We survey coastal waters and patrol protected areas for public agencies, and crewed boats tie up too many people. We want to build our own fleet of small solar-powered uncrewed boats that stay at sea for weeks.

1. Build 12 a year, all alike, with little skilled handwork. This is a mid-priced product: sound and simple, not light at any cost.
2. A hull of the 3.6 m class. Ready to sail, it stays within 4.1 m long, 1.2 m wide and 2.1 m high overall, for our trailer and shed. At most 125 kg without payload, and 0.55 m draft loaded.
3. The sun recharges it. On battery alone it covers 100 nautical miles at 2 knots. Top speed is 6 knots. With the battery low and no sun, it reports its position for four more days.
4. Main supply 48 V. Drive rated 1,100 W and 5.8 N m at the propeller; steering 39 N m at the rudder over its whole travel.
5. Payload 50 kg and 30 litres, with power, data and a way through the bottom for a probe. A shore crew changes it within half a day.
6. After a capsize it rights itself without power, with or without payload.
7. Electronics to IP67. The deck takes half a metre of water. Everything lives in salt and sun.
8. It carries our two 180 mm positioning antennas (5/8-11 UNC), weather station (1-14 UNS) and depth transducer (51 mm hole), besides cameras, AIS, satellite, cellular and radio links and an all-round light.
9. A switch outside stops propeller and rudder by hand while tracking stays on.
10. Drive and rudder come off as units, with common tools.

We have machining, sheet metal, welding, joinery and electronics assembly. Suppliers offer forming and moulding of plastics, laminating, casting, forging, extrusion, printing, rubber parts, coating and circuit boards.

The designer's answer:

## What the sea asks

Half a metre of water is 5 kPa on the deck. At 1,100 W and 5.8 N m the propeller turns at 1100 / 5.8 = 190 rad/s, or 1,800 rpm. A range of 100 miles at 2 knots takes 50 hours, and a fifth of the 3.5 kWh battery is kept for reporting, so 2.8 kWh / 50 h = 56 W is left for everything. The hardest need is righting: a wide, flat solar deck is also stable upside down.

## Three choices that set the boat

| Choice | Taken | Rejected | Why |
|---|---|---|---|
| Shells | formed plastic sheet on frames | hand-laminated glass | Laminate is lighter and stiffer, but needs skilled days on every boat |
| Righting | sealed float arch over the stern | ballast | See below |
| Drive | motor pod under the hull | inboard motor, sloping shaft | At 12 degrees, about 0.9 m of shaft would hang in the water |

Ballast fails on mass. Upside down, a waterplane of 3.3 by 0.8 m gives 3.3 × 0.8³ / 12 / 0.12 m³ = 1.2 m of metacentric radius. Eleven kilograms of lead at the keel lower the centre of gravity by less than 40 mm.

The arch instead lifts the inverted boat high and makes it unsteady, with no moving part. It encloses about 64 litres. Battery and payload lie to port and the foam-filled stern tube to starboard, so all three start the same roll. The light on the tube's top weighs 90 g and displaces about as much, so it hardly alters that roll.

## Two shells and their skeleton

Hull and deck are 4 mm ASA. They meet in one level flange, so each trims flat. Sixty-seven M6 screws squeeze an 18 mm foam gasket to 12 mm. The screws float 1.5 mm in the hull's holes.

Thin sheet needs close frames. Under the panels the widest gap is 234 mm, so 5 kPa gives 0.005 × 234² / 12 / (4² / 6) = 8.6 MPa in the skin. Twice the gap would give four times that. A 6 × 45 mm plywood beam, taken alone on free ends, would see about 34 MPa; its knees and the bonded skin relieve it.

The two long stringers are ASA too, so they grow with the shells in the sun. Plywood frames are short, and bedded in elastic adhesive. The flange's plywood side cores are 2.33 m long: 30 degrees of warming leave them about 3 mm short of the shell at each end, so they must be cut into shorter lengths with elastic joints, or made of ASA.

## Pod and propeller

A frameless motor sits in an aluminium housing that the sea cools, and drives the propeller without gears. The propeller is 198 mm across, with 180 mm pitch. It clears the keel shoe by 16 mm.

The pod hangs on a 30/16 mm tube that slides into a trunk on two O-rings. With an estimated 180 N of thrust, 210 mm below the trunk, the tube sees 180 × 210 / 2436 = 16 MPa.

## Rudder

The blade is 200 × 318 mm and turns 35 degrees each way. At 6 knots it can lift about 4.9 kPa × 0.064 m² × 1.2 = 376 N, without the propeller's wash. That acts 172 mm below the lower bush and bends the 20 mm stock to about 83 MPa. A self-locking screw actuator pushes an 80 mm tiller and holds without power. Hard over with the rod in, its lever shrinks to 62.2 mm, where 600 N would give only 37 of the 39 N m. So it pushes 750 N, geared slower for the same current, and takes about 5 s from side to side.

| Axis | Needed | Given |
|---|---|---|
| Propeller | 5.8 N m | motor 5.8 rated, 12 peak; no reducer; ball bearings 6001 and 6002 take thrust ahead and astern |
| Rudder | 39 N m | 750 N × 80 mm = 60 amidships; 51 hard over with the rod out, 47 with it in, before friction |

## Materials and processes at twelve a year

One forming plug per shell and one arch mould pay off. Everything else does without moulds.

| Pieces | Material | Process | What it asks |
|---|---|---|---|
| Hull, deck | ASA | vacuum formed, jig drilled | draft, round edges |
| Arch | rigid PVC, painted | rotomoulded | even 3 mm wall, full edges; proof from the moulder, since rigid PVC scorches in the oven, or another plastic |
| Bulkheads, ribs, beams, floors, cores, pads | marine plywood, 6 to 15 mm | laser or router, varnish | flat outlines |
| Stringers | ASA, 5 mm | cut from sheet | flat outline, slots |
| Keel, post, shoe | PVC, 30 mm | routed | one thickness |
| Trays, drive shelf, brackets, plates | aluminium 5052 | laser, brake | bends of 1.5 thicknesses |
| Pod, tubes, posts, heat sink, tiller, stack collar, window frame | aluminium 6061, anodised | turned or milled | bores in line |
| Shaft, stock, handles, port plate | stainless 316 | turned; bent and welded; laser | ground seats under seals |
| Propeller, rudder blade, fairing, feet, saddle, wedges | PA12 | powder printed | clearance in the bores |
| Nose; stern tube, stack base and cap | acetal; PVC | turned or sawn | round shapes |
| Bay and side stops | aluminium 6063 | sawn tube | stock section |
| Window, camera glass | acrylic | laser or turned | O-ring lead-ins |
| Gaskets, mats | EPDM foam or rubber | cut from sheet | flat |

## Power, heat and wiring

We buy the battery, motor, controllers, actuator, enclosures, radios, sensors, light, pump and panels. Two 110 W panels each feed their own charger. A power box and a control box, sealed inside a sealed hull, give two barriers against the sea. The power box's heat leaves through an aluminium plug in the bottom.

No two supply voltages share a plug coupling. Cables from the arch's aerials and sensors run down inside it and leave through bungs in its feet. The light's lead runs down inside the stern tube and enters through the transom with the AIS cables. Leads from deck to hull have slack, so the deck lifts before they are unplugged. At stop, the outside switch drops the drive's contactor and the rudder's supply, but not the tracking.

## Building and opening it

1. Bond cores, ribs, stringers, bulkheads and floors into the hull; fit keel and bottom fittings.
2. Set in the drive shelf with both tubes, then slide up the pod; fit rudder, actuator and keel shoe.
3. Load the trays on the bench. Screw the power plate to the heat sink before bolting its tray, so the tray settles where the sink puts it.
4. Complete the deck with arch and sensors, plug it in, lower it onto two dowels and screw the flange shut.

For service, four screws free the shoe, two free the pod, and the rudder drops once its angle sensor, tiller and key are off. The pod's plug is inside, so the deck comes off first.

## Check against the brief

| Target | Verdict |
|---|---|
| 12 a year, little handwork | Met in method: formed, cut and printed pieces; bonding and foot filler remain handwork |
| Mid-priced | Not costed |
| 4.1 × 1.2 × 2.1 m | Met: 3.66 × 1.03 × 1.90 m over stern tube, arch and light; hull 3.56 m |
| 125 kg | To be weighed: planned at 100 kg, but thick unreinforced shells may bring it to about 114 |
| Draft 0.55 m | To be tested; estimated under 0.5 |
| Recharged by the sun | To be tested: an estimated 0.8 kWh a day, less 0.2 for electronics, refills 3.5 kWh in about six days. Over weeks at sea that is 25 W for the propeller; the speed it gives is to be measured |
| 100 miles at 2 knots | To be tested: 56 W available, 8 W of it for electronics |
| 6 knots | To be tested: about 180 N thrust against 130 N drag, both estimates |
| Four days without sun | To be tested: 20% of 3.5 kWh at 4 W is 175 hours, less what the cut-off leaves |
| 48 V, 1,100 W, 5.8 N m | 48 V met; torque and power just missed: the motor gives 5.8 N m before the drag of its shaft seals, so its rating must rise |
| Rudder 39 N m | Not shown: 750 N × 62.2 mm = 46.7 N m at the weaker end. At 6 knots the blade's 376 N loads the two bushes with about 1,950 N, and the actuator's own push with about 1,700 N. At a friction of 0.2, and with both loads in one line, they take 3,650 × 0.2 × 10 mm = 7.3 N m, which leaves 39.4 before seals and propeller wash. That is too little on a guessed friction: the actuator must push harder |
| 50 kg, 30 litres, services | Room met: 488 × 244 × 308 mm under the beams is 37 litres. Power, data and a 60 mm port are there; load to be tested, because the tray's 2 mm floor may sag by up to 9 mm and needs a rib or thicker sheet |
| Payload change in half a day | To be timed: 67 screws, because the panels cover the deck |
| Self-righting | To be tested. The smallest lever is an estimated 10 mm light, and 3 mm or less with a full-width 50 kg load, which must keep its weight low. Rework the levers from weighed masses, and enlarge the arch if they shrink |
| IP67 | Boxes and connectors are rated; leak test after drilling. Actuator, cameras and several other exposed units have no stated rating yet: their makers must give one |
| Half a metre on deck | Not shown: behind the arch frame the skin spans about 345 mm, which gives 19 MPa, more round the hatch; and 34 MPa is near plywood's strength on edge. Stiffen the skin there and deepen the beams, or prove them by calculation, then test |
| Salt and sun | To be tested; stainless, anodising, a zinc ring and varnish guard the pieces. The zinc serves only the pod: the heat sink needs its own |
| Sensors and links | Seats, threads and leads are there; reception and view to be tested, because the aft positioning antenna stands under the arch, the stern tube shades about 10 degrees of the camera, and the light's lead passes the AIS aerial. The light itself stands on top of the stern tube, clear all round: on the arch the tube would shade about 10 degrees of it, and COLREG Annex I allows 6 |
| Outside stop | Provided; to be tested afloat |
| Units, common tools | Met, with the deck off |

The panels and the sealed deck cost us quick access. The light boat also lists slightly to port, the price of starting its own roll.

design.py (build123d, millimetres) builds the pieces and their assembly, and ends with product, the parts list, where each made piece names the folder of its shop programs. Its other words: bodies: what moves as one, the first standing still; joins: how the copies of a body hold; joints: a tree, each at 0 in the pose drawn; loops: pins that close a linkage; cables: drawn only; order: each copy with the way it comes from, and how far; show: about six seconds of the product at work; stands: false if it is held, hung or bolted down; in_place: wound, tied or threaded where it sits; yearly: how many are made in a year; spec: the ratings, loads, sizes and flows of such a product; drives: what moves each axis; tools: tool points with their payload; balances: it walks, flies, swims or balances. Part 1 of 5:

FILE: design.py
"""Solar-electric, self-righting uncrewed surface vessel. x runs aft from the bow, port is -y, z = 0 is the underside of the keel shoe."""
import functools
from bisect import bisect
from collections import namedtuple
from itertools import accumulate
from math import acos, asin, atan2, copysign, cos, degrees, hypot, pi, radians, sin, sqrt, tan

from build123d import *


LENGTH, WALL = 3556, 4
SEAM_Z, GASKET_GAP, RAIL_H, RAIL_W, RAIL_R, ROOT_R, LIP_DRAFT = 560, 12, 19, 46, 18, 10, 3
HULL_TOP, DECK_FOOT = SEAM_Z - GASKET_GAP / 2, SEAM_Z + GASKET_GAP / 2  # level to the bow for a flat trim
HULL_RAIL, DECK_RAIL = HULL_TOP - RAIL_H, DECK_FOOT + RAIL_H
TRANSOM_X, TRANSOM_DRAFT, CORNER_R, RAIL_CORNER_R = LENGTH - RAIL_W, 3, 26, 40
# Fair lines are tangent arcs: (radius, heading at the arc's end)
SHEER = [(170, 38), (700, 23), (1920, 10), (4400, 4.5), (13000, -2)]
STEM_Z, STEM_HEADING = 588, -52
KEEL_LINE = [(400, -29), (1000, -11), (2000, -4), (7000, -0.1), (250000, 0.1), (8000, 2.8)]
CROWN_Z, CROWN_HEADING = 614, 13
CROWN = [(4700, 3.15), (27500, -3.5)]
SIDE_LEAN, DECK_EDGE_R = 14, 22
EASE = 0.85  # the plugs' edges are eased: their radius is the outer one less this share of the wall
# Hull stations: x, half breadth at STATION_Z, fullness (2 is an ellipse)
STATION_Z, FLARE = 600, 0.06
STATIONS = [(14, 83, 2), (30, 93, 2), (50, 105, 2), (78, 121, 2), (115, 142, 2), (165, 168, 2), (230, 197, 2), (315, 229, 2.1),
            (420, 262, 2.2), (550, 295, 2.3), (700, 322, 2.5), (880, 346, 2.8), (1080, 365, 3.1), (1300, 380, 3.5),
            (1530, 392, 3.9), (1760, 399, 4.3), (1990, 403, 4.7), (2220, 402, 4.9), (2450, 398, 5), (2680, 390, 5),
            (2910, 382, 5), (3140, 375, 5), (3370, 367, 5), (3600, 359, 5)]
BOND, HOLE_DEPTH = 0.15, 9

ARCH_X, ARCH_CHORD, ARCH_OVAL_Z, ARCH_WALL = 3145, 318, 1395, 3
ARCH_PATH = [(480, -60), (385, -104), (510, -150)]
ARCH_THICK, ARCH_THICK_AT, ARCH_NOSE_R, ARCH_TAIL_R, ARCH_LIFT = 47, 100, 14, 8.5, 5
# The inner face swells into the oval, by degrees down from the crown: its buoyancy rolls the boat back from upside down.
ARCH_BELLY_AT, ARCH_BELLY = 160, {0: 88, 15: 100, 30: 118, 45: 124, 60: 116, 75: 96, 90: 70, 105: 56, 120: 48, 135: 34, 150: 20}
ARCH_FOOT_AT, ARCH_LEAD_X, ARCH_LEAD_D = (3272, 634), -19, 18
ARCH_SCREW_SPOTS = [(-57, 0), (18, 0), (58, 0), (-27, 40), (38, 40)]  # two rows in each foot: aft and up from its place
ARCH_PLATE, ARCH_PLATE_FOOT, ARCH_PLATE_SLOPE, ARCH_FOOT_R = (170, 76, 4), 18, 62, 5
ARCH_HEEL_R = {120: 10, 135: 14, 150: 14}  # the trailing edge thickens toward the feet so that the powder fills them
FOOT_FILLET = [(-0.5, 17), (1, 12), (5, 6), (12, 2), (22, -0.5)]  # filler fairs each foot into the deck: height over its side, spread round the foil

# ---- Flange
FLANGE_PITCH, FLANGE_INSET, TRANSOM_SCREW_Y = 120, 28, (-345, -240, -150, -40, 40, 150, 345)
CORE_T, CORE_INSET, GASKET_T, GASKET_INSET = 15, (18, 45), 18, (2, 45)  # the gasket seals between the cores, whose butts are bonded
STRIP_JOINTS, INSERT_D = (0, 1090, 3420, LENGTH), 12  # inserts and spacers are potted in the cores, which keeps the plywood dry
FLANGE_HOLE, FLANGE_SEAL_T = 9, 2  # each screw floats 1.5 in hull and spacer, under a sealing washer
DOWEL_X, DOWEL_D, DOWEL_H, DOWEL_BORE = 1830, 8, 25, 8.5  # two tapered dowels amidships lead the deck on

PLY, THIN_PLY, BULKHEAD_X, LAP_Z, BULKHEAD_WINDOW = 9, 6, (602, 1452, 2330), 405, (245, 605, 80, 160)  # y, z, width, height
STRINGER_T, STRINGER_Y, STRINGER_X, STRINGER_TOP, STRINGER_STEP, STRINGER_AFT_TOP = 5, 160.5, (570, 3340), 440, (2500, 2600), 520
STRINGER_SLOT_X, STRINGER_SLOT_Z, STRINGER_SLOT = (2693, 2893, 3130), 435, (120, 50)
STRINGER_LIMBER_D, STRINGER_LIMBER_OFF = 36, 50  # the side bays drain to the middle ahead of and behind the middle and aft bulkheads
FLOOR_X, FLOOR_H, FLOOR_LIMBER_Y = (2000, 2190, 2420, 3056, 3108), 38, 90
BEAM_X, BEAM_H, BEAM_KNEE, KNEE_R = (400, 812, 1030, 1240, 1675, 1890, 2130, 2535, 2735, 2940), 45, 30, 60
RIB_X, RIB_H, RIB_END, RIB_R, RIB_LIMBER_Y = (2590, 2790, 2990, 3260), 55, 25, 110, 180
FORE_FLOOR_X, ARCH_FRAME_X, ARCH_FRAME_DEPTH = (880, 1170, 1700), 3146, 42
HULL_KNEE = HULL_RAIL - 14  # frames leave the skin below the flange's root
LANE_Y, LANE_Z, LANE_SLOT = 232, 475, (76, 40)
SHIM = (20, 5.3, 0, 1.5)  # fills the room left between a tray and each stringer
TRAY_L, TRAY_W, TRAY_H, TRAY_T, TRAY_Z, TRAY_X, TRAY_BOLTS, TRAY_BOLT_Z = 790, 2 * (STRINGER_Y - SHIM[3]), 50, 2, 375, (1050, 1930), (-385, 0, 385), 35
SHELF_L, SHELF_H, SHELF_T, SHELF_Z, SHELF_X, SHELF_BOLTS, SHELF_BOLT_Z = 690, 48, 4, 469, 2975, (-310, -150, 150, 310), 33
SHELF_TOP, SHELF_OPENINGS = SHELF_Z + SHELF_T, [(-80, 45, 240, 130), (-175, -90, 130, 70), (225, 95, 170, 70)]  # x, y, length, width
BATTERY, MAT_T, PAYLOAD_MAT_T, STRAP_X, STRAP_W, STRAP_T, STRAP_SLOT = (240, 170, 265), 3, 5, 70, 25, 1.5, 4
BATTERY_Y = -59  # the battery lies to port and the stern tube floats to starboard: both roll the capsized boat the same way
BAY_STOP, BAY_STOP_SCREW_Y, BAY_W = (20, 2, 300), 70, 244  # square tube: side, wall, length. The payload bay takes two more modules
BAY_STOP_X = ((BAY_STOP[0] - TRAY_L) / 2, (3 * BAY_STOP[0] - TRAY_L) / 2 + BATTERY[0] + 2, (TRAY_L - BAY_STOP[0]) / 2)
BAY_L = BAY_STOP_X[2] - BAY_STOP_X[1] - BAY_STOP[0]
# The payload lies to port as well: a side stop slides in two slots, from the bay's full width to a module's, and clamps it against three pads
BAY_PORT, SIDE_PAD, SIDE_PAD_X, SIDE_PAD_Z = BATTERY_Y - BATTERY[1] / 2, (60, 30, 12), (-190, 0, 190), 28
SIDE_STOP_L, SIDE_BOLT_X, SIDE_SLOT_W, SIDE_SPACER = BAY_L - 4, 180, 6.5, (16, 9.5, 0, 6)  # the slots hold the square necks of DIN 603 bolts

KEEL_T, KEEL_EDGE_R, KEEL_TIP_X, POST_X = 30, 12, 1030, (3060, 3113)
KEEL = [(880, 352, 0), (1130, 308, 1200), (2128, 238, 290), (2432, 0, 520), (3376, 0, 14), (3376, 30, 14), (POST_X[1], 30, 125),
        (POST_X[1], 420, 0), (POST_X[0], 420, 0), (POST_X[0], 30, 55), (2522, 30, 165), (2522, 400, 0), (880, 400, 0)]
KEEL_SCREW_X = (1380, 1580, 1780, 1980, 2140, 2270, 2450, 2495, sum(POST_X) / 2)
SHOE_X, SHOE_Z, SHOE_SEAT, SHOE_BORE, SHOE_SCREW_X = 2400, 100, 50, 17, (2440, 2500, 3076, 3102)  # the shoe unscrews to let pod and rudder drop out
POST_FOOT, POST_SOCKET, POST_FOOT_SCREW_Y = (92, 124, 7), (6, 36, 10), 48

# ---- Pod. Its z runs aft from the strut's axis. Turned outlines are (radius, z), with the radius of an arc as a third
POD_X, POD_Z, POD_R, POD_FRONT, POD_BACK = 2690, 145, 40, -34, 107
STACK, STATOR_R, FRONT_BEARING, REAR_BEARING, POD_SEALS = (28, 80), 35, 10, 87, (104, 111)
END_FLOAT, K5 = 0.3, 0.003  # the shaft's play along its axis, and its seats' stand over the bearings' bores on the radius
TAIL_R = 35.5  # the O-ring passes the screw holes unsqueezed
POD_NOSE = [(0, -97), (14, -92, 22), (POD_R, -45, 58), (POD_R, POD_FRONT - 0.5), (POD_R - 0.5, POD_FRONT)]
ANODE_BORE, ANODE_SEAT, ANODE_SCREW_R = 40, -22, 30  # a zinc ring on the housing's bare spigot; the nose bears on the spigot alone
POD_HOUSING = ([(ANODE_BORE / 2 - 0.6, POD_FRONT), (ANODE_BORE / 2 - 0.1, POD_FRONT + 0.5), (ANODE_BORE / 2 - 0.1, ANODE_SEAT), (POD_R - 0.5, ANODE_SEAT),
                (POD_R, ANODE_SEAT + 0.5), (POD_R, POD_BACK - 0.5), (POD_R - 0.5, POD_BACK)],
               [(0, 7), (11, 7), (11, FRONT_BEARING), (14, FRONT_BEARING), (14, 17.5), (14.5, 18), (33, 18), (33, STACK[0]),
                (STATOR_R, STACK[0]), (STATOR_R, 94.5), (TAIL_R, 96.5), (TAIL_R, POD_BACK - 0.8), (TAIL_R + 0.4, POD_BACK)])
TAIL_CAP = ([(34.4, REAR_BEARING), (34.97, 88), (34.97, 97), (TAIL_R - 0.03, 97.5), (TAIL_R - 0.03, POD_BACK), (POD_R - 0.5, POD_BACK), (POD_R, POD_BACK + 0.5), (POD_R, 109), (31, 119)],
            [(16.5, REAR_BEARING), (16, 87.5), (16, 96 + END_FLOAT), (13.5, 96 + END_FLOAT), (13.5, 99), (7, 99), (7, POD_SEALS[0]), (11, POD_SEALS[0]), (11, 118.2), (11.4, 119)])
GROOVE_W = 2.8  # for O-rings of 2 mm cord. A groove is its root's radius, z, the radius that it opens to and its width
TAIL_GROOVE, TAIL_SCREW_Z = (33.4, 92, 36, GROOVE_W), 100
PROP_R, PROP_PITCH, PROP_ANGLE, PROP_BLADE_Z, PROP_SEAT = 100, 180, 50, 138, 146  # right-handed; the pitch takes the rated torque at the bollard
SHAFT = [(5.5, 9), (6 + K5, 9.5), (6 + K5, 18), (8, 18), (8, 24), (12, 24), (12, STACK[0]), (9.98, STACK[0]), (9.98, 83), (9.5, 84), (9.5, REAR_BEARING),
         (7.5 + K5, REAR_BEARING), (7.5 + K5, 96.5), (6, 98), (6, PROP_SEAT - 2), (5.3, PROP_SEAT), (4, PROP_SEAT), (4, 160), (3.2, 161)]  # a cone of 20 degrees leads the seals' lips on
SHAFT_RELIEF, DRIVE_PIN_Z, PROP_WASHER = (3.1, PROP_SEAT + 1.25, 6, 2.5), 124, (24, 8.4, 0, 2)  # the M8 nut draws the washer onto the shaft's shoulder
STRUT_D, STRUT_BORE, STRUT_SEAT, STRUT_TOP, RETAIN_Z = 30, 16, 30, 515, 489
LEAD_R, LEAD_D, LEAD_POCKET = 22.5, 13, (20, 15.5)
MOTOR_CABLE_D, PHASE_D, HALL_D = 14, 4.4, 3.5  # three cores of 6 mm2 and a screened lead for the sensors
FAIRING_CHORD, FAIRING_T, FAIRING_NOSE = 104, 42, 24
PROP_HUB = ([(30, 121), (28, 140), (18, 162)], [(6.6, 121), (6.1, 121.5), (6.1, PROP_SEAT), (14, PROP_SEAT), (14, 162)])
PROP_BLADE = [(18, 32, 12.5), (32, 40, 11.5), (48, 45, 8.5), (64, 46, 6), (78, 41, 4.2), (90, 31, 3), (PROP_R - 1, 14, 2.2)]  # radius, chord, thickness
TUBE_R, TUBE_FLANGE_R, TUBE_FLANGE_TOP, TUBE_SCREW_R, TUBE_HOLE = 20, 36, SHELF_TOP + 6, 29, 40.5
TUBE_WAY_D = 44  # the tubes pass the hull with room, and each centres the foot that seals it
TRUNK_FOOT, TRUNK_TOP, TRUNK_GROOVES = 354.5, 498, [(16.6, z, 14, GROOVE_W) for z in (364, 466)]

# ---- Rudder and steering gear
RUDDER_X, RUDDER_NOSE, RUDDER_CHORD, RUDDER_T, RUDDER_Z, RUDDER_HEEL_R, RUDDER_RANGE = 3200, 66, 200, 30, (48, 366), 105, 35
STOCK_D, STOCK_Z, STOCK_PINS = 19.95, (165, 520), (190, 240)
RUDDER_TUBE_Z, BUSH_SEAT, BUSH, RUDDER_SEAL_D = (379, 497), 480, (20, 23, 15, 30, 1.5), 32  # bush: bore, outside, length, flange and its thickness
TILLER_L, TILLER_T, TILLER_Z, TILLER_HUB_R, TILLER_END_R, KEY_W, KEY_L, KEY_DEPTH = 80, 18, 499, 20, 12, 6, 18, 3.5
STOP_ANGLE, STOP_R, STOP_D, STOP_H = 38, 78, 25, 32
ACTUATOR_L, EYE_T, EYE_BORE, BLOCK = 255, 19.6, 10, (60, 30, TILLER_Z + TILLER_T - SHELF_TOP)  # pin to pin at half stroke
BLOCK_PIN, BLOCK_SCREWS, PIVOT_D, PIVOT_SEAT = 18, (-20, 20), 8, 5
BRACKET_W, BRACKET_T, BRACKET_H, BRACKET_WEB, BRACKET_TOE, BRACKET_NOSE, BRACKET_SCREW = 44, 2, 63, 60, 95, 20, 82

# ---- In the bilge
PUMP_X, PROBE_Y, SOUNDER_AT, PORT_AT, BOW_EYE_X = 1498, -62, (2490, -80), (2510, 75), 85  # pump and probe stand in the middle of the bottom's flat
EYE_PAD, HOSE_D = (56, 12), 21
PORT_D, PORT_PLATE_D, PORT_PCD, PORT_T, PORT_GASKET_T = 60, 104, 84, 4, 3
# The heat sink passes the hull under the motor controller, and carries the power box's 60 W to the sea with a rise of about 30 K
SINK_AT, SINK_D, SINK_FLANGE, SINK_THREAD_TOP, SINK_PITCH, SINK_TOP_D = (75, -75), 60, (110, 6), 24, 2, 56
SINK_SCREW_R, SINK_GASKET = 18, (86, 66, 8)  # four screws draw the box's plate onto it, in heat-conducting paste; the gasket shuts the box's floor against that plate

# ---- Boxes and what is in them. A unit: x, y, turn, length, width, height, terminals
BOX, BOX_WALL, LID_H, BOX_X, BOX_LUG = (340, 280, 115), 3.5, 25, (2125, 1735), (180, 90)
PLATE, PLATE_Z, PLATE_SCREW, LID_SCREW, SOCKET_Z = (300, 240, 3), 8.5, (143, 113), (160, 130), LANE_Z - TRAY_Z - TRAY_T
POWER_UNITS = {"Motor controller": (*SINK_AT, 0, 110, 70, 38, 7), "Fore charger": (-75, -82, 0, 110, 65, 32, 2), "Aft charger": (-75, -13, 0, 110, 65, 32, 2),
               "Converter": (-92, 54, 0, 90, 60, 30, 2), "Shore diode": (-25, 55, 90, 44, 22, 18, 2), "Battery guard": (-106, 102, 0, 40, 24, 20, 3),
               "Payload relay": (-43, 102, 0, 40, 24, 20, 3), "Fuse block": (75, -22, 0, 110, 20, 14, 7), "Minus bar": (75, 8, 0, 110, 20, 14, 7),
               "Contactor": (108, 52, 0, 56, 44, 52, 4), "Precharge relay": (26, 52, 0, 56, 30, 26, 4), "Main fuse": (24, 96, 0, 50, 24, 26, 2),
               "Drive fuse": (98, 96, 0, 50, 24, 26, 2)}
CONTROL_UNITS = {"Video computer": (78, -72, 0, 100, 68, 40, 5), "Network switch": (78, -8, 0, 100, 42, 24, 6), "AIS transponder": (78, 44, 0, 100, 50, 28, 4),
                 "Heading receiver": (72, 96, 0, 90, 40, 20, 4), "Cellular modem": (-112, 83, 90, 52, 38, 20, 4),
                 "Satellite modem": (-68, 83, 90, 50, 38, 20, 3), "Radio modem": (-24, 83, 90, 50, 38, 20, 3)}
EAR, EAR_T, TERMINAL_H = 10, 3, 8
AUTOPILOT, AUTOPILOT_AT, FUSE_BOARD, FUSE_BOARD_AT, BOARD_T, BOARD_HOLE_IN, STANDOFF_H = (136, 84), (-70, -74), (136, 72), (-70, 8), 1.6, 5, 10
AUTOPILOT_PLUGS = {"light": (-52, 33), "supply": (-38, 33), "stop": (-22, 33), "actuator": (-4, 33), "coil": (16, 33), "pump": (48, 33),
                   "satellite": (62, -6), "AIS": (62, -20), "shed": (-63, -12),
                   **{name: (16 * k, -35) for k, name in enumerate(("angle", "leak", "throttle", "computer", "heading", "battery", "contactor"), -3)}}
FUSE_BOARD_IN, FUSE_BOARD_SHED, FUSE_BOARD_OUT = (-58, 2), (63, 0), [(x, y) for y in (-29, 29) for x in range(-34, 39, 18)]
# Wall thread, coupling thread, plug's length. No two voltages share a coupling: Sensor is 5 V, Small and Large 12 V, Solar 18 V, and the rest 48 V
SOCKET_SIZES = {"Coax": (13, 11, 34), "Sensor": (16, 8, 45), "Small": (16, 12, 45), "Large": (25, 22, 45), "Solar": (16, 14, 45),
                "Payload": (16, 16, 45), "Shore": (25, 26, 45), "Strut": (25, 28, 50), "Heavy": (32, 32, 64)}
# A socket: size, x, side
POWER_SOCKETS = {"fore panel": ("Solar", -132, 1), "aft panel": ("Solar", -102, 1), "shore": ("Shore", -2, 1), "motor": ("Heavy", 52, 1), "link": ("Large", 118, 1),
                 "payload": ("Payload", -120, -1)}
COAX = ("bow GNSS", "LTE", "LTE diversity", "Iridium", "radio", "AIS", "AIS GPS", "aft GNSS")
CONTROL_SOCKETS = {"probe": ("Sensor", -132, -1), "pump": ("Small", -102, -1), "battery": ("Sensor", -72, -1), "sounder": ("Small", 0, -1), "angle": ("Sensor", 35, -1),
                   "actuator": ("Small", 70, -1), "loom": ("Large", 120, -1), "link": ("Large", -122, 1), "payload": ("Small", -36, -1),
                   **{name: ("Coax", 30 * k - 80, 1) for k, name in enumerate(COAX)}}
BATTERY_GLAND_X, HEAVY_DROP, CAP_L = (-72, -42), 8, 18

# ---- On deck
PANEL_X, PANEL, PANEL_CELLS, CELL_PITCH, CELL_T, PANEL_HEAD, PANEL_LEAD = (1386, 2506), (1100, 535, 2), (8, 4), (132, 129), 0.6, 12, (-548, 200)
PANEL_SCREW_X, PANEL_SCREW_Y = (-540, 0, 540), 262
GLAND_BOSS = (36, 14)  # bonded under the deck, it takes the gland of the aft panel's lead
HANDLE_SPAN, HANDLE_RISE, HANDLE_D, HANDLE_WALL, HANDLE_BEND, BOW_HANDLE_X, STERN_HANDLE_Z = 184, 52, 16, 2, 26, 180, 675
TRANSOM_PAD_Y, TRANSOM_PAD_Z, TRANSOM_PAD_T = (-150, 303), (580, 714), 12  # backs handle and mast from the flange up to the deck
FOOT_L, FOOT_W, FOOT_T, FOOT_SCREW = 58, 26, 4, 18
MUSHROOM_X, MUSHROOM_GLANDS, POST_H, MUSHROOM_R, MUSHROOM_PLUG = (632, 3220), ((545, 0), (3186, -32)), 140, 90, (-56, 0, 14)
ANTENNA_POST = [(16.5, 0), (17, 0.5), (17, 10), (12.5, 18), (12.5, POST_H), (7.94, POST_H), (7.94, POST_H + 17), (6.3, POST_H + 18.5)]  # 5/8-11 UNC
POST_RELIEF, POST_PITCH = (6.3, POST_H + 2, 13.5, 4), 2.309
CAMERA_POST_AT, CAMERA_POST = (3266, 170), (22, 10, 226)  # outside, bore, height
CAMERA_POST_SEAL = (20, 13.7, 0, 1.5)
POST_PAD, POST_PAD_NOTCH, POST_WASHER = 116, (34, 26), (28, 9, 0, 3)  # spreads a knock on a post over the deck
ENTRY_AT, ENTRY, ENTRY_HOLE_X, PAIR_X, PAIR_Y, CLIP = (600, 190), (80, 72, 40), -16, 758, 17, (50, 16)
PAD_T, SEAL_WASHER = 0.8, 1.2  # as squeezed
SCREW_SEALS, SCREW_SEAL_T = {4: (7, 4.5), 5: (9, 5.7), 6: (11, 6.7), 8: (14, 8.7)}, 1  # bonded washers under the heads of screws that pass a shell
KNOB_AT, JUNCTION_X, JUNCTION, BOOT = (3092, -133), 3050, (60, 170, 30), (8, 4, 40)
HATCH_X, HATCH_R, HATCH_BORE, HATCH_SPIGOT, HATCH_SCREW_R = 3372, 113, 152, 166, 104  # 6 inch deck hatch
HATCH_SAW, HATCH_CUT_R, HATCH_CUTS = 127, 21, 12  # its hole of 168 is opened by a ring of saw cuts
WINDOW_X, WINDOW_Z, WINDOW, WINDOW_CORNER, FRAME_T, PANE_T, PANE_SEAL_T = 2705, 674, (276, 128), 26, 8, 3, 2
WINDOW_STEP, WINDOW_CLEAR, WINDOW_STEP_DEPTH, WINDOW_GASKET_T = (216, 80, 14), (198, 62, 7), 4, 3  # the gasket is closed-cell foam, which follows the skin between the screws
WINDOW_SCREWS = [(-53, -52), (53, -52), (-53, 52), (53, 52), (-122, 0), (122, 0)]
WINDOW_PORTS, WINDOW_PORT_D = (-66, 0, 66), 57  # three sawn ports behind the pane
OUTLET_X, VENT_X, INLET_X, STARBOARD_Z = 2620, 2760, 2100, 690
STERN_GLAND, TUBE_AT, TUBE_RAKE, TUBE_D, TUBE_WALL, TUBE_H, TUBE_SOCKET = (76, 619), (3560, 240, 712), 3, 70, 2.5, 1135, 100
MOUNT_Z, MOUNT_W, MOUNT_H, MOUNT_AFT, MOUNT_PLATE, MOUNT_SCREWS, COAX_AT = 653, 84, 114, 44, (126, 8), (52, 41), (22, 7)
MOUNT_GASKET_T, MOUNT_SEAL_T, MOUNT_WASHER = 2, 1.6, (20, 5.3, 0, 1.5)
TUBE_CAP = ([(31.4, -15), (32.4, -14), (32.4, 0), (37, 0), (37, 10), (35, 12)], [(8.6, -15), (8.1, -14.5), (8.1, 2), (0, 2)])
LIGHT_LEAD_AT, LIGHT_LEAD_WAY, LIGHT_SCREW_R, LIGHT_FOOT_T = (28, 0), 4, 29, 4  # the all-round light tops the tube, where nothing shades it; its lead passes the aerial's foot

# ---- On the arch. The stack's z rises from the saddle's top
WHIPS, STUBS, WEDGE_ANGLE, WEDGE_D, WEDGE_H = (3226, 28), (3335, 27), 28, 24, 15  # x, degrees down from the crown
# Each aerial screws onto a TNC bulkhead socket in a bolted wedge, and the lead's plug passes the hole beneath
WEDGE_FLANGE, WEDGE_SOLE_R, WEDGE_SCREW, WEDGE_WALL, WEDGE_HOLE, TNC_FLATS = (58, 28, 5), 530, 23, 3, 17, 16
RIVET_HOLES = {4: 6, 6: 9}
STACK_X, STACK_Z, SADDLE_D, SADDLE_LUG, STACK_HOLE = 3298, 1462, 130, (88, 30, 20), 30
SADDLE_SCREWS, SADDLE_SEAT, SLEEVE_D, SADDLE_WASHER = ((27, 0), (-13.5, 2.6), (-13.5, -2.6)), 7, 8, (12, 6.4, 1.6)  # along the boat, degrees to the side
TIE_R, TIE_L, GLASS_Z, GLASS_D, CAP_TOP, MOUNT_FLANGE = 29, 162, (53, 92), (86, 80), 136, 8
BASE_TOP, BASE_SPIGOT_R = 29, 52  # the base's spigot enters the collar
STACK_BASE = ([(39.4, -3), (39.9, -2.5), (39.9, 0), (57, 0), (57.5, 0.5), (57.5, BASE_TOP - 0.5), (57, BASE_TOP), (BASE_SPIGOT_R, BASE_TOP),
               (BASE_SPIGOT_R, 37.5), (BASE_SPIGOT_R - 0.5, 38)], [(35.5, -3), (35, -2.5), (35, 4), (48, 4), (48, 38)])
STACK_COLLAR = ([(56, BASE_TOP), (56.5, 29.5), (56.5, 52), (55.5, GLASS_Z[0]), (39.9, GLASS_Z[0]), (39.9, 60), (39.3, 61)],
                [(BASE_SPIGOT_R + 0.7, BASE_TOP), (BASE_SPIGOT_R + 0.1, 30.5), (BASE_SPIGOT_R + 0.1, 49), (36, 49), (36, 55), (6, 55), (6, 61)])
STACK_CAP = ([(39.3, 84), (39.9, 85), (39.9, GLASS_Z[1]), (55.5, GLASS_Z[1]), (56.5, 93), (56.5, CAP_TOP - 2), (54.5, CAP_TOP)],
             [(35.5, 84), (35, 84.5), (35, 128), (10, 128), (10, CAP_TOP - 0.5), (10.5, CAP_TOP)])
GLASS_GROOVES, STACK_CAMERA_Z, STACK_CAMERA_SCREW, STACK_LEAD_R = [(38.4, z, 41, GROOVE_W) for z in (57, 88)], 61, 14, 30
BASE_GROOVE, LEAD_IN = (50.5, 34, 53, GROOVE_W), (0.6, 1.5)  # a bore is eased where an O-ring enters
ARCH_CABLE_D, BUNG_L, FOOT_BUNG_D, CROWN_BUNG_D = 3, 12, 19.5, 33  # a bung is larger than its hole, which closes it on its leads
WEATHER_Z, WEATHER_TOP, WEATHER_PITCH = 183, 201, 1.814  # 1-14 UNS marine mount
WEATHER_RELIEF = (11.3, WEATHER_Z + 2, 16, 4)
WEATHER_MOUNT = ([(9.4, CAP_TOP - 5), (9.9, CAP_TOP - 4.5), (9.9, CAP_TOP), (38, CAP_TOP), (38, CAP_TOP + MOUNT_FLANGE - 1), (37, CAP_TOP + MOUNT_FLANGE),
                  (18, CAP_TOP + MOUNT_FLANGE), (15, 150), (15, WEATHER_Z), (12.7, WEATHER_Z), (12.7, 199.5), (11.2, WEATHER_TOP)],
                 [(5, CAP_TOP - 5), (5, WEATHER_TOP)])


# ======================================================================== Lines and places
def bends(start, heading, arcs):
    """The centre, signed radius and both headings of each arc of a fair line, and the line's end."""
    (x, y), out = start, []
    for radius, to in arcs:
        r, a, b = copysign(radius, to - heading), radians(heading), radians(to)
        centre = (x - r * sin(a), y + r * cos(a))
        out.append((centre, r, a, b))
        x, y, heading = centre[0] + r * sin(b), centre[1] - r * cos(b), to
    return out, (x, y)


def along(start, heading, arcs, x):
    """Height and heading of a fair line at x; it runs straight on after its last arc."""
    parts, end = bends(start, heading, arcs)
    for (cx, cy), r, _, b in parts:
        if x <= cx + r * sin(b):
            a = asin((x - cx) / r)
            return cy - r * cos(a), degrees(a)
    return end[1] + (x - end[0]) * tan(radians(arcs[-1][1])), arcs[-1][1]


def fair_line(start, heading, arcs, shift=0):
    """The arcs as edges, moved by shift to the left of their way."""
    def spot(centre, r, a):
        return centre[0] + (r - shift) * sin(a), centre[1] - (r - shift) * cos(a)
    return [Edge.make_three_point_arc(*(spot(c, r, t) for t in (a, (a + b) / 2, b))) for c, r, a, b in bends(start, heading, arcs)[0]]


def sheer(x, inset=0):
    return along((inset, 0), 90, [(r - inset, to) for r, to in SHEER], x)


def keel_line(x):
    return along((0, STEM_Z), STEM_HEADING, KEEL_LINE, x)


def crown(x):
    return along((0, CROWN_Z), CROWN_HEADING, CROWN, x)


def up(z):
    return Pos(0, 0, z)


FLIP = Rot(180, 0, 0)


def on_deck(x, y):
    """A place on top of the deck, z pointing out."""
    z, slope = crown(x)
    return Pos(x, y, z) * Rot(0, -slope, 0)


def on_bottom(x, y=0):
    """A place on the outside of the hull's bottom, z pointing in."""
    (z, slope), (_, half, full) = keel_line(x), min(STATIONS, key=lambda row: abs(row[0] - x))
    rise = (STATION_Z - z) / full * abs(y / (half * (1 - FLARE))) ** full
    return Pos(x, y, z + rise) * Rot(0, -slope, 0)


def on_side(x, z, side):
    """A place on the deck's flat side aft (side -1 is port), z pointing out."""
    y, heading = sheer(x, RAIL_W + (z - DECK_RAIL) * tan(radians(SIDE_LEAN)))
    return Pos(x, side * y, z) * Rot(0, 0, side * heading) * Rot(-side * (90 - SIDE_LEAN), 0, 0)


def on_transom(y, z):
    """A place on the deck's transom, z pointing out and x down."""
    return Pos(TRANSOM_X - (z - DECK_RAIL) * tan(radians(TRANSOM_DRAFT)), y, z) * Rot(0, 90 - TRANSOM_DRAFT, 0)


def plan(inset, end_x, corner):
    """The boat's outline from above, inset from the flange's edge."""
    edges = fair_line((0, 0), 90, SHEER, -inset)
    quarter = Vector(end_x, sheer(end_x, inset)[0])
    with BuildSketch(mode=Mode.PRIVATE) as outline:
        with BuildLine():
            add(edges[1:])
            Line(edges[-1] @ 1, quarter)
            mirror(about=Plane.XZ)
            shoulder = edges[0] @ 1
            ThreePointArc(shoulder, (inset, 0), (shoulder.X, -shoulder.Y))
            Line(quarter, (quarter.X, -quarter.Y))
        make_face()
        if corner:
            fillet(outline.vertices().group_by(Axis.X)[-1], corner)
    return outline.face()


def rail(inset, open_z, face_z):
    """The flange with its lip as a solid slab, from the lip's edge to the flange's face."""
    way = copysign(1, face_z - open_z)
    def level(z):
        lean = inset + ((z - SEAM_Z) * way - GASKET_GAP / 2) * tan(radians(LIP_DRAFT))
        return up(z) * plan(lean, LENGTH - lean, RAIL_CORNER_R - lean)
    with BuildPart(mode=Mode.PRIVATE) as slab:
        loft([level(open_z), level(face_z - way * inset)], ruled=True)
        fillet(slab.edges().group_by(Axis.Z)[-1 if way > 0 else 0], RAIL_R - EASE * inset)
    return slab.part


def station(x, half, full):
    """Points at even steps round one hull station, from starboard to port."""
    depth = STATION_Z - keel_line(x)[0]
    turns = [k * pi / 800 for k in range(801)]
    drops = [abs(sin(t)) ** (2 / full) if 0 < k < 800 else 0 for k, t in enumerate(turns)]
    fine = [Vector(x, half * (1 - FLARE * d) * copysign(abs(cos(t)) ** (2 / full), cos(t)), STATION_Z - depth * d) for t, d in zip(turns, drops)]
    run = [0, *accumulate((b - a).length for a, b in zip(fine, fine[1:]))]
    spots = [(bisect(run, s) - 1, s) for s in (run[-1] * k / 24 for k in range(1, 24))]
    return [fine[0], *(fine[i] + (fine[i + 1] - fine[i]) * ((s - run[i]) / (run[i + 1] - run[i])) for i, s in spots), fine[-1]]


@functools.cache
def hull_loft(inset):
    """The hull's fair body, or what lies inset within it."""
    grid, sections = [station(*row) for row in STATIONS], []
    for i, row in enumerate(grid):
        points = []
        for k, p in enumerate(row):
            across = (row[min(k + 1, 24)] - row[max(k - 1, 0)]).normalized()
            inward = Vector(0, across.Z, -across.Y)
            run = grid[min(i + 1, len(grid) - 1)][k] - grid[max(i - 1, 0)][k]
            points.append(p + inward * inset * hypot(1, run.dot(inward) / run.X))
        sections.append(Wire([Edge.make_spline(points, parameters=list(range(25))), Edge.make_line(points[-1], points[0])]))
    return Solid.make_loft(sections)


@functools.cache
def hull_body(inset, top=HULL_TOP):
    """The hull as a solid: its outside at inset 0, its inside at WALL."""
    transom = Plane(Pos(TRANSOM_X, 0, HULL_RAIL) * Rot(0, 90 + TRANSOM_DRAFT, 0)).offset(-inset)
    with BuildPart(mode=Mode.PRIVATE) as body:
        add(hull_loft(inset))
        split(bisect_by=transom, keep=Keep.BOTTOM)
        split(bisect_by=Plane.XY.offset(HULL_TOP - 2), keep=Keep.BOTTOM)
        fillet(body.edges().filter_by(lambda e: e.center().X > TRANSOM_X - 20 and e.center().Z < HULL_RAIL - 20), CORNER_R - inset)
        add(rail(inset, top, HULL_RAIL))
        ledge = body.faces().filter_by(Plane.XY).sort_by(Axis.Z)[0]
        fillet(ledge.inner_wires()[0].edges(), ROOT_R + inset)
    return body.part


@functools.cache
def deck_body(inset, foot=DECK_FOOT):
    """The deck as a solid: its outside at inset 0, its inside at WALL."""
    side = RAIL_W - (RAIL_H - 2) * tan(radians(SIDE_LEAN)) + inset / cos(radians(SIDE_LEAN))
    top = fair_line((0, CROWN_Z), CROWN_HEADING, CROWN, -inset)
    with BuildPart(mode=Mode.PRIVATE) as body:
        with BuildSketch(Plane.XY.offset(DECK_FOOT + 2)):
            add(FLIP * plan(side, LENGTH + 60, 0))
        extrude(amount=230, taper=SIDE_LEAN)
        split(bisect_by=Plane(on_transom(0, DECK_RAIL)).offset(-inset), keep=Keep.BOTTOM)
        fillet(body.edges().filter_by(lambda e: e.center().X > TRANSOM_X - 40 and abs(e.center().Y) > 100), CORNER_R - inset)
        with BuildSketch(Plane.XZ):
            with BuildLine():
                add(top)
                Polyline(top[-1] @ 1, (LENGTH + 300, 0), (-100, 0), top[0] @ 0)
            make_face()
        extrude(amount=500, both=True, mode=Mode.INTERSECT)
        roof = body.faces().filter_by(lambda f: f.normal_at().Z > 0.9)
        fillet([e for f in roof for e in f.edges() if sum(e in g.edges() for g in roof) == 1], DECK_EDGE_R - EASE * inset)
        add(rail(inset, foot, DECK_RAIL))
        ledge = body.faces().filter_by(Plane.XY).sort_by(Axis.Z)[-1]
        fillet(ledge.inner_wires()[0].edges(), ROOT_R + inset)
    return body.part


ARCH_NOSE, ARCH_TAIL = Vector(ARCH_NOSE_R, ARCH_NOSE_R + ARCH_LIFT), Vector(ARCH_CHORD - ARCH_TAIL_R, ARCH_TAIL_R)
ARCH_PEAK = Vector(ARCH_THICK_AT, ARCH_THICK)


def arch_hub(centre, r, peak=ARCH_PEAK):
    """The centre of the arc that runs from the foil's highest or deepest line, tangent to its nose or tail."""
    way = copysign(1, peak.Y)
    run, drop = centre.X - peak.X, (peak.Y - centre.Y) * way - r
    return peak - Vector(0, way * (r + (run ** 2 + drop ** 2) / (2 * drop)))


def in_arch(x, angle, out):
    """A point so many degrees down from the crown (negative to port), and so far out from the oval."""
    (y, z), r = next((c, -r) for c, r, _, b in bends((0, ARCH_OVAL_Z), 0, ARCH_PATH)[0] if radians(abs(angle)) <= -b)
    return Vector(x, copysign(y + (r + out) * sin(radians(abs(angle))), angle), z + (r + out) * cos(radians(angle)))


def on_arch(x, angle):
    """A place on the arch's outer face, z pointing out and x uphill."""
    hub = arch_hub(ARCH_NOSE, ARCH_NOSE_R) if x < ARCH_X + ARCH_THICK_AT else arch_hub(ARCH_TAIL, ARCH_TAIL_R)
    slope = asin((x - ARCH_X - hub.X) / (ARCH_THICK - hub.Y))
    normal = Vector(sin(slope), cos(slope) * sin(radians(angle)), cos(slope) * cos(radians(angle)))
    return Location(Plane(in_arch(x, angle, hub.Y + (ARCH_THICK - hub.Y) * cos(slope)), Vector(0, 0, 1) - normal * normal.Z, normal))


def cubic_arc(*points):
    """The arc through three points, as one cubic for lofting."""
    arc = Edge.make_three_point_arc(*points)
    pull = 4 / 3 * arc.radius * tan(arc.length / arc.radius / 4)
    return Edge.make_bezier(arc @ 0, arc @ 0 + (arc % 0) * pull, arc @ 1 - (arc % 1) * pull, arc @ 1)


def arch_foil(belly, tail_r, inset):
    """The arch's section: x from the leading edge, y out from the oval."""
    def flank(centre, r, peak):
        hub = arch_hub(centre, r, peak)
        end, top, reach = (centre - hub).normalized(), (peak - hub).normalized(), (peak - hub).length - inset
        return [hub + way.normalized() * reach for way in (end, end + top, top)]
    tail = Vector(ARCH_CHORD - tail_r, tail_r)
    (fore, aft), (chin, heel) = ([flank(ARCH_NOSE, ARCH_NOSE_R, peak), flank(tail, tail_r, peak)] for peak in (ARCH_PEAK, Vector(ARCH_BELLY_AT, -belly)))
    arcs = [(chin[0], (inset, ARCH_NOSE.Y), fore[0]), fore, aft[::-1], (aft[0], (ARCH_CHORD - inset, tail_r), heel[0]), heel, chin[::-1]]
    return Wire([cubic_arc(*arc) for arc in arcs])


def arch_foot(side):
    return on_side(ARCH_X + ARCH_CHORD / 2, DECK_RAIL, side)


@functools.cache
def arch_loft(inset):
    def section(angle):
        plane = Plane(in_arch(ARCH_X, angle, 0), (1, 0, 0), (0, -cos(radians(angle)), sin(radians(angle))))
        return plane * Face(arch_foil(ARCH_BELLY[abs(angle)], ARCH_HEEL_R.get(abs(angle), ARCH_TAIL_R), inset))
    with BuildPart(mode=Mode.PRIVATE) as body:
        loft([section(angle) for angle in sorted({side * angle for angle in ARCH_BELLY for side in (-1, 1)})])
    return body.part


@functools.cache
def arch_body(inset):
    """The arch as a solid; its feet are cut to the deck's sides, and rounded."""
    with BuildPart(mode=Mode.PRIVATE) as body:
        add(arch_loft(inset))
        with Locations(*(arch_foot(side) * up(inset) for side in (-1, 1))):
            Box(600, 560, 250, align=(Align.CENTER, Align.CENTER, Align.MAX), mode=Mode.SUBTRACT)
        fillet(body.faces().filter_by(GeomType.PLANE).edges(), ARCH_FOOT_R - 0.75 * inset)  # the powder builds up in the corner
    return body.part


# ======================================================================== Where things sit
# A drilled hole enters at its place along -z. A tapped one has its thread to tap_depth and its core to depth.
Drilled = namedtuple("Drilled", "place d depth tap_depth pitch sink", defaults=(HOLE_DEPTH, 0, 0, 0))
COARSE = {3: 0.5, 4: 0.7, 5: 0.8, 6: 1, 8: 1.25, 10: 1.5}


def tapped(place, d, length, pitch=0):
    pitch = pitch or COARSE[d]
    return Drilled(place, d, length + 3 * pitch, length, pitch)


def ring_of(r, count, start=0):
    return [Rot(0, 0, start + 360 * k / count) * Pos(r, 0, 0) for k in range(count)]


def corners(x, y):
    return [Pos(i * x, j * y, 0) for i in (-1, 1) for j in (-1, 1)]


def under(places, depth):
    """The places on the far side of what is so thick, facing the other way."""
    return [p * up(-depth) * FLIP for p in places]


def lifted(places, height):
    return [p * up(height) for p in places]


def flange_screws():
    """Even steps round the flange from bow to quarters, then across the transom."""
    spots, run = [], FLANGE_PITCH / 2
    parts, end = bends((FLANGE_INSET, 0), 90, [(r - FLANGE_INSET, to) for r, to in SHEER])
    for (cx, cy), r, a, b in parts:
        while run < r * (b - a):
            spots.append((cx + r * sin(a + run / r), cy - r * cos(a + run / r)))
            run += FLANGE_PITCH
        run -= r * (b - a)
    spots += [(x, sheer(x, FLANGE_INSET)[0]) for x in range(round(end[0] + run), TRANSOM_X, FLANGE_PITCH)]
    return [Pos(x, side * y, 0) for side in (-1, 1) for x, y in spots] + [Pos(LENGTH - FLANGE_INSET, y, 0) for y in TRANSOM_SCREW_Y]


SIDES, HOME = (-1, 1), Location()
FLANGE = flange_screws()
FLANGE_INSERTS, FLANGE_SEATS = lifted(FLANGE, DECK_FOOT), under(lifted(FLANGE, HULL_RAIL), 0)
DOWELS = [Pos(DOWEL_X, side * sheer(DOWEL_X, FLANGE_INSET)[0], 0) for side in SIDES]


def both_sides(z, thick):
    return [up(z), up(z + thick) * FLIP]


BULKHEADS = [Location(Plane.YZ.offset(x)) for x in BULKHEAD_X]
STRINGERS = [Location(Plane.XZ.offset(y)) for y in (STRINGER_Y, -STRINGER_Y - STRINGER_T)]
FLOORS = [on_bottom(x) * on_bottom(FLOOR_X[0]).inverse() * Location(Plane.YZ.offset(FLOOR_X[0])) for x in FLOOR_X]
FORE_FLOORS, ARCH_FRAME = [Location(Plane.YZ.offset(x)) for x in FORE_FLOOR_X], Location(Plane.YZ.offset(ARCH_FRAME_X))
BEAMS, RIBS = ([Location(Plane.YZ.offset(x)) for x in stations] for stations in (BEAM_X, RIB_X))
BATTERY_TRAY, BOX_TRAY, SHELF = Pos(TRAY_X[0], 0, TRAY_Z), Pos(TRAY_X[1], 0, TRAY_Z), Pos(SHELF_X, 0, SHELF_Z)
TRAY_BOLT_SPOTS = [(x + dx, TRAY_Z + TRAY_BOLT_Z) for x in TRAY_X for dx in TRAY_BOLTS]
SHELF_BOLT_SPOTS = [(SHELF_X + dx, SHELF_Z + SHELF_BOLT_Z) for dx in SHELF_BOLTS]
TRAY_SCREWS, SHELF_SCREWS = ([Pos(x, side * (STRINGER_Y + STRINGER_T), z) * Rot(-90 * side, 0, 0) for side in SIDES for x, z in spots]
                             for spots in (TRAY_BOLT_SPOTS, SHELF_BOLT_SPOTS))
TRAY_SHIMS, SHELF_SHIMS = under(TRAY_SCREWS, STRINGER_T), under(SHELF_SCREWS, STRINGER_T)
TRAY_NUTS, SHELF_NUTS = lifted(TRAY_SHIMS, SHIM[3] + TRAY_T), lifted(SHELF_SHIMS, SHIM[3] + SHELF_T)
BATTERY_BAY, PAYLOAD_BAY = Pos(sum(BAY_STOP_X[:2]) / 2, BATTERY_Y, 0), Pos(sum(BAY_STOP_X[1:]) / 2, BAY_PORT + BAY_W / 2, 0)
MAT, PAYLOAD_MAT = (BATTERY_TRAY * bay * up(TRAY_T) for bay in (BATTERY_BAY, PAYLOAD_BAY))
BATTERY_PLACE, STRAPS = MAT * up(MAT_T - 0.4), [BATTERY_TRAY * BATTERY_BAY * Pos(side * STRAP_X, 0, 0) for side in SIDES]
PAYLOAD_STRAP_W = BAY_W + BAY_STOP[0] + 2  # the straps pass outside the side stop
PAYLOAD_STRAP_AT = Pos(PAYLOAD_BAY.position.X, BAY_PORT + PAYLOAD_STRAP_W / 2, 0)
PAYLOAD_STRAPS = [BATTERY_TRAY * PAYLOAD_STRAP_AT * Pos(side * BAY_L / 4, 0, 0) for side in SIDES]
SIDE_PADS = [BATTERY_TRAY * Pos(PAYLOAD_BAY.position.X + x, TRAY_T - TRAY_W / 2, SIDE_PAD_Z) * Rot(-90, 0, 0) for x in SIDE_PAD_X]
SIDE_STOP_Y, SIDE_STOP_TRAVEL = BAY_PORT + BATTERY[1] + BAY_STOP[0] / 2, BAY_W - BATTERY[1]
SIDE_STOP = BATTERY_TRAY * Pos(PAYLOAD_BAY.position.X, SIDE_STOP_Y, TRAY_T + SIDE_SPACER[3] + BAY_STOP[0] / 2)

SIDE_STOP_HOLES = [Drilled(Pos(side * SIDE_BOLT_X, 0, BAY_STOP[0] / 2), 6.6, BAY_STOP[0] + 2) for side in SIDES]
SIDE_NUTS = [SIDE_STOP * hole.place for hole in SIDE_STOP_HOLES]
SIDE_SPACERS = lifted(SIDE_NUTS, -BAY_STOP[0] - SIDE_SPACER[3])
SIDE_BOLTS = under(SIDE_SPACERS, TRAY_T)
BAY_STOPS = [BATTERY_TRAY * Pos(x, 0, TRAY_T + BAY_STOP[0] / 2) for x in BAY_STOP_X]
BAY_STOP_HOLES = [Drilled(Pos(0, side * BAY_STOP_SCREW_Y, BAY_STOP[0] / 2), d, depth) for d, depth in ((5.5, BAY_STOP[0] + 2), (13, 6)) for side in SIDES]
BAY_STOP_SCREWS = [stop * Pos(0, side * BAY_STOP_SCREW_Y, BAY_STOP[1] - BAY_STOP[0] / 2) for stop in BAY_STOPS for side in SIDES]  # the heads pass the top wall and clamp the lower one
BATTERY_POWER, BATTERY_DATA = (Pos(0, side * BATTERY[1] / 2, LANE_Z - BATTERY_PLACE.position.Z) * Rot(-90 * side, 0, 0) for side in (1, -1))
KEEL_PLACE = Location(Plane.XZ.offset(-KEEL_T / 2))
KEEL_WASHERS = [on_bottom(x) * up(WALL + BOND / 3) for x in KEEL_SCREW_X]
KEEL_SCREWS = lifted(KEEL_WASHERS, 1.5)
SHOE_WASHERS = [Pos(x, 0, SHOE_SEAT) * FLIP for x in SHOE_SCREW_X]
SHOE_HOLES = [Drilled(KEEL_PLACE.inverse() * p, 9, SHOE_Z - SHOE_SEAT + 1) for p in SHOE_WASHERS]
KEEL_TAPS = [*(on_bottom(x) * up(-BOND) for x in KEEL_SCREW_X), *lifted(SHOE_WASHERS, SHOE_SEAT - SHOE_Z)]
KEEL_HOLES, KEEL_POST_HOLES = ([tapped(KEEL_PLACE.inverse() * p, 8, 22) for p in KEEL_TAPS if (p.position.X > POD_X) == aft] for aft in (False, True))
POST_ROOT = on_bottom(sum(POST_X) / 2)
POST_FOOT_HOLES = [POST_ROOT * Pos(0, side * POST_FOOT_SCREW_Y, 0) * FLIP for side in SIDES]
POST_FOOT_SCREWS, POST_FOOT_WASHERS = lifted(POST_FOOT_HOLES, POST_FOOT[2]), under(POST_FOOT_HOLES, WALL + BOND / 3)

POD = Location(Plane((POD_X, 0, POD_Z), (0, 0, 1), (1, 0, 0)))
SPINNER = POD * Rot(0, 0, PROP_ANGLE)
STRUT, TRUNK, RUDDER = Pos(POD_X, 0, POD_Z + STRUT_SEAT), Pos(POD_X, 0, 0), Pos(RUDDER_X, 0, 0)
STRUT_L, OUTWARD = STRUT_TOP - POD_Z - STRUT_SEAT, Rot(0, 90, 0)
STRUT_SOCKET = STRUT * up(STRUT_L)
TAIL_SCREWS = [up(TAIL_SCREW_Z) * p * OUTWARD for p in ring_of(POD_R, 4, 45)]
NOSE_STUD = up(POD_FRONT)
ANODE_SCREWS = [up(POD_FRONT + 0.5) * p * FLIP for p in ring_of(ANODE_SCREW_R, 2, 90)]
POD_HOUSING_HOLES = [Drilled(Pos(LEAD_R, 0, FRONT_BEARING + 8), LEAD_D, 12), *(Drilled(p, 4.5, 6, sink=9.8) for p in TAIL_SCREWS),
                     *(tapped(p * up(POD_FRONT + 0.5 - ANODE_SEAT), 4, 11) for p in ANODE_SCREWS)]
TAIL_CAP_HOLES = [tapped(p * up(TAIL_R - POD_R), 4, 10) for p in TAIL_SCREWS]
NOSE_HOLE, HOUSING_STUD_HOLE = tapped(NOSE_STUD, 8, 20), tapped(NOSE_STUD * FLIP, 8, 16)
DRIVE_PIN = up(DRIVE_PIN_Z) * Rot(90, 0, 0)
SHAFT_HOLES = [Drilled(p * up(6), 4, depth, sink=5.2) for p, depth in ((DRIVE_PIN, 14), (DRIVE_PIN * FLIP, 2))]  # both mouths are countersunk, since the seals pass them
RETAINERS = [up(RETAIN_Z) * p * OUTWARD for p in ring_of(TUBE_R, 2, 90)]
STRUT_HOLES = [tapped(up(STRUT_L), SOCKET_SIZES["Strut"][0], 14, 1.5), *(Drilled(up(-POD_Z - STRUT_SEAT) * p * up(STRUT_D / 2 - TUBE_R), 6, 12, 10, 1, 7) for p in RETAINERS)]
STRUT_TUBE = ([(STRUT_D / 2, 0), (STRUT_D / 2, STRUT_L - 3), (STRUT_D / 2 - 1, STRUT_L)], [(STRUT_BORE / 2, 0), (STRUT_BORE / 2, STRUT_L)])
TUBE_SCREWS = [up(TUBE_FLANGE_TOP) * p for p in ring_of(TUBE_SCREW_R, 4, 45)]
TUBE_FLANGE_HOLES = [Drilled(p, 4.5) for p in TUBE_SCREWS]
TRUNK_HOLES = TUBE_FLANGE_HOLES + [Drilled(p, 6.6) for p in RETAINERS]
TUBE_FEET = [Pos(x, 0, keel_line(x)[0] + WALL + BOND / 2) for x in (POD_X, RUDDER_X)]


def tube_outline(foot, top):
    return [(TUBE_R - 0.8, foot), (TUBE_R, foot + 1), (TUBE_R, SHELF_TOP), (TUBE_FLANGE_R - 0.5, SHELF_TOP), (TUBE_FLANGE_R, SHELF_TOP + 0.5),
            (TUBE_FLANGE_R, TUBE_FLANGE_TOP - 0.5), (TUBE_FLANGE_R - 0.5, TUBE_FLANGE_TOP), (TUBE_R, TUBE_FLANGE_TOP), (TUBE_R, top - 0.5), (TUBE_R - 0.5, top)]


POD_TRUNK = (tube_outline(TRUNK_FOOT, TRUNK_TOP), [(16, TRUNK_FOOT), (15.1, TRUNK_FOOT + 2), (15.1, TRUNK_TOP - 0.5), (15.6, TRUNK_TOP)])
RUDDER_TUBE = (tube_outline(*RUDDER_TUBE_Z), [(BUSH[1] / 2 + 0.5, RUDDER_TUBE_Z[0]), (BUSH[1] / 2, RUDDER_TUBE_Z[0] + 0.5), (BUSH[1] / 2, BUSH_SEAT), (RUDDER_SEAL_D / 2, BUSH_SEAT),
                                             (RUDDER_SEAL_D / 2, RUDDER_TUBE_Z[1] - 0.8), (RUDDER_SEAL_D / 2 + 0.4, RUDDER_TUBE_Z[1])])
STOCK = [(9, STOCK_Z[0]), (STOCK_D / 2, STOCK_Z[0] + 1), (STOCK_D / 2, STOCK_Z[1] - 2), (9, STOCK_Z[1])]
BLADE_PINS = [up(z) * Rot(90, 0, 0) for z in STOCK_PINS]
STOCK_HOLES = [Drilled(p * up(STOCK_D / 2), 6, 23) for p in BLADE_PINS]
RUDDER_BUSHES, RUDDER_SEALS = [RUDDER * up(RUDDER_TUBE_Z[0]) * FLIP, RUDDER * up(BUSH_SEAT)], [RUDDER * up(BUSH_SEAT + z) * FLIP for z in (9, 16)]  # lips toward the sea
KEY = Pos(0, KEY_DEPTH - STOCK_D / 2, TILLER_Z + TILLER_T / 2) * Rot(90, 0, 0)
HELM = RUDDER * Rot(0, 0, 180)  # the steering gear lies to port, with the battery
TILLER, TILLER_SET = HELM * up(TILLER_Z), Pos(0, -TILLER_HUB_R, TILLER_T / 2) * Rot(90, 0, 0)
TILLER_HOLES = [Drilled(TILLER_SET, 5, 14, 12, 0.8)]
ROD_PIN, CASE_PIN = (Pos(x, -TILLER_L, TILLER_Z + TILLER_T) for x in (RUDDER_X, RUDDER_X - ACTUATOR_L))
ACTUATOR = CASE_PIN * up(0.2 + EYE_T / 2) * FLIP
BLOCK_PLACE = CASE_PIN * Pos(-BLOCK_PIN, 0, -BLOCK[2])
BLOCK_FIXING = [Pos(x, 0, 0) * FLIP for x in BLOCK_SCREWS]
BLOCK_HOLES = [tapped(Pos(BLOCK_PIN, 0, BLOCK[2] - PIVOT_SEAT), 6, 13), *(tapped(p, 6, 14) for p in BLOCK_FIXING)]
BLOCK_BOLTS = [BLOCK_PLACE * p * up(SHELF_T) for p in BLOCK_FIXING]
STOP_BEARING = STOP_ANGLE + degrees(asin((TILLER_END_R + STOP_D / 2) / STOP_R))
STOPS = [HELM * up(SHELF_TOP) * Rot(0, 0, side * STOP_BEARING) * Pos(0, STOP_R, 0) for side in SIDES]
SENSOR_BRACKET = RUDDER * up(SHELF_TOP)
BRACKET_FEET = [Pos(BRACKET_SCREW, 12 * side, BRACKET_T) for side in SIDES]
SENSOR_SCREWS = [Pos(0, 10 * side, BRACKET_H + BRACKET_T) for side in SIDES]
ANGLE_SENSOR = SENSOR_BRACKET * up(BRACKET_H) * Rot(0, 0, 180)
TUBE_BOLTS = [tube * p for tube in (TRUNK, RUDDER) for p in TUBE_SCREWS]
SHELF_TAPS = [Drilled(SHELF.inverse() * p, 4, 9, 7, 0.7)
              for p in lifted(TUBE_BOLTS, SHELF_TOP - TUBE_FLANGE_TOP) + lifted([SENSOR_BRACKET * p for p in BRACKET_FEET], -BRACKET_T)]

PUMP, PROBE = on_bottom(PUMP_X) * up(WALL + BOND / 2), on_bottom(PUMP_X, PROBE_Y) * up(WALL + BOND / 2)
SOUNDER, PAYLOAD_PORT, BOW_EYE = on_bottom(*SOUNDER_AT), on_bottom(*PORT_AT), on_bottom(BOW_EYE_X) * FLIP
EYE_WASHER = BOW_EYE * FLIP * up(WALL + EYE_PAD[1])
PORT_RING = ring_of(PORT_PCD / 2, 6)
PORT_SCREWS = [on_bottom((PAYLOAD_PORT * p).position.X, (PAYLOAD_PORT * p).position.Y) * FLIP for p in PORT_RING]
PORT_PLATE = PAYLOAD_PORT * up(WALL + PORT_GASKET_T - 0.5)
PORT_NUTS = [PORT_PLATE * p * up(PORT_T) for p in PORT_RING]
SINK = on_bottom(BOX_X[1] + SINK_AT[0], SINK_AT[1])
SINK_H = round(TRAY_Z + TRAY_T + PLATE_Z - SINK.position.Z, 1)
SINK_RING = ring_of(SINK_SCREW_R, 4, 45)
SINK_HOLES = [tapped(up(SINK_H) * p, 4, 12) for p in SINK_RING]
HEAT_SINK = [(SINK_FLANGE[0] / 2 - 10, -SINK_FLANGE[1]), (SINK_FLANGE[0] / 2, -1), (SINK_FLANGE[0] / 2, -BOND), (SINK_D / 2, -BOND), (SINK_D / 2, SINK_THREAD_TOP),
             (SINK_TOP_D / 2, SINK_THREAD_TOP + 2), (SINK_TOP_D / 2, SINK_H - 0.5), (SINK_TOP_D / 2 - 0.5, SINK_H)]
HULL_HOLES = [*(Drilled(p, FLANGE_HOLE, 6) for p in FLANGE_SEATS), *(Drilled(on_bottom(x) * FLIP, 9) for x in KEEL_SCREW_X), Drilled(BOW_EYE, 9),
              *(Drilled(Pos(x, 0, keel_line(x)[0] - 2) * FLIP, TUBE_WAY_D, 12) for x in (POD_X, RUDDER_X)), *(Drilled(p, 6.6) for p in POST_FOOT_HOLES),
              Drilled(SOUNDER * FLIP, 51.5), Drilled(SINK * FLIP, SINK_D + 0.5), Drilled(PAYLOAD_PORT * FLIP, PORT_D), *(Drilled(p, 5.5) for p in PORT_SCREWS)]

CONTROL_BOX, POWER_BOX = BOXES = [Pos(x, 0, TRAY_Z + TRAY_T) for x in BOX_X]
CONTROL_PLATE, POWER_PLATE = lifted(BOXES, PLATE_Z)
BOX_LUGS = [box * p for box in BOXES for p in corners(*BOX_LUG)]
PLATE_SCREWS = [box * up(PLATE_Z + PLATE[2]) * p for box in BOXES for p in corners(*PLATE_SCREW)]
LIDS = lifted(BOXES, BOX[2] + 1.5)
LID_SCREWS = [lid * up(LID_H) * p for lid in LIDS for p in corners(*LID_SCREW)]
UNIT_SIZES = {**POWER_UNITS, **CONTROL_UNITS}
UNITS = {name: plate * Pos(x, y, PLATE[2]) * Rot(0, 0, turn) for plate, units in ((POWER_PLATE, POWER_UNITS), (CONTROL_PLATE, CONTROL_UNITS))
         for name, (x, y, turn, *_) in units.items()}


def unit_ears(name):
    return [Pos(side * (UNIT_SIZES[name][3] + EAR) / 2, 0, 0) for side in SIDES]


def unit_terminals(name):
    *_, length, width, height, count = UNIT_SIZES[name]
    return [Pos(length * ((k + 0.5) / count - 0.5), -max(width / 2 - 14, 0), height) for k in range(count)]


def board_holes(size):
    return corners(size[0] / 2 - BOARD_HOLE_IN, size[1] / 2 - BOARD_HOLE_IN)


def in_wall(size, x, side):
    return Pos(x, side * BOX[1] / 2, SOCKET_Z - HEAVY_DROP * (size == "Heavy")) * Rot(-90 * side, 0, 0)


def sockets_of(size, capped=None):
    """The places of one size of socket on both boxes: all, or only those that have a cap, or a plug."""
    return [box * in_wall(*row) for box, wall in ((POWER_BOX, POWER_SOCKETS), (CONTROL_BOX, CONTROL_SOCKETS)) for name, row in wall.items()
            if row[0] == size and capped in (None, name == "payload")]
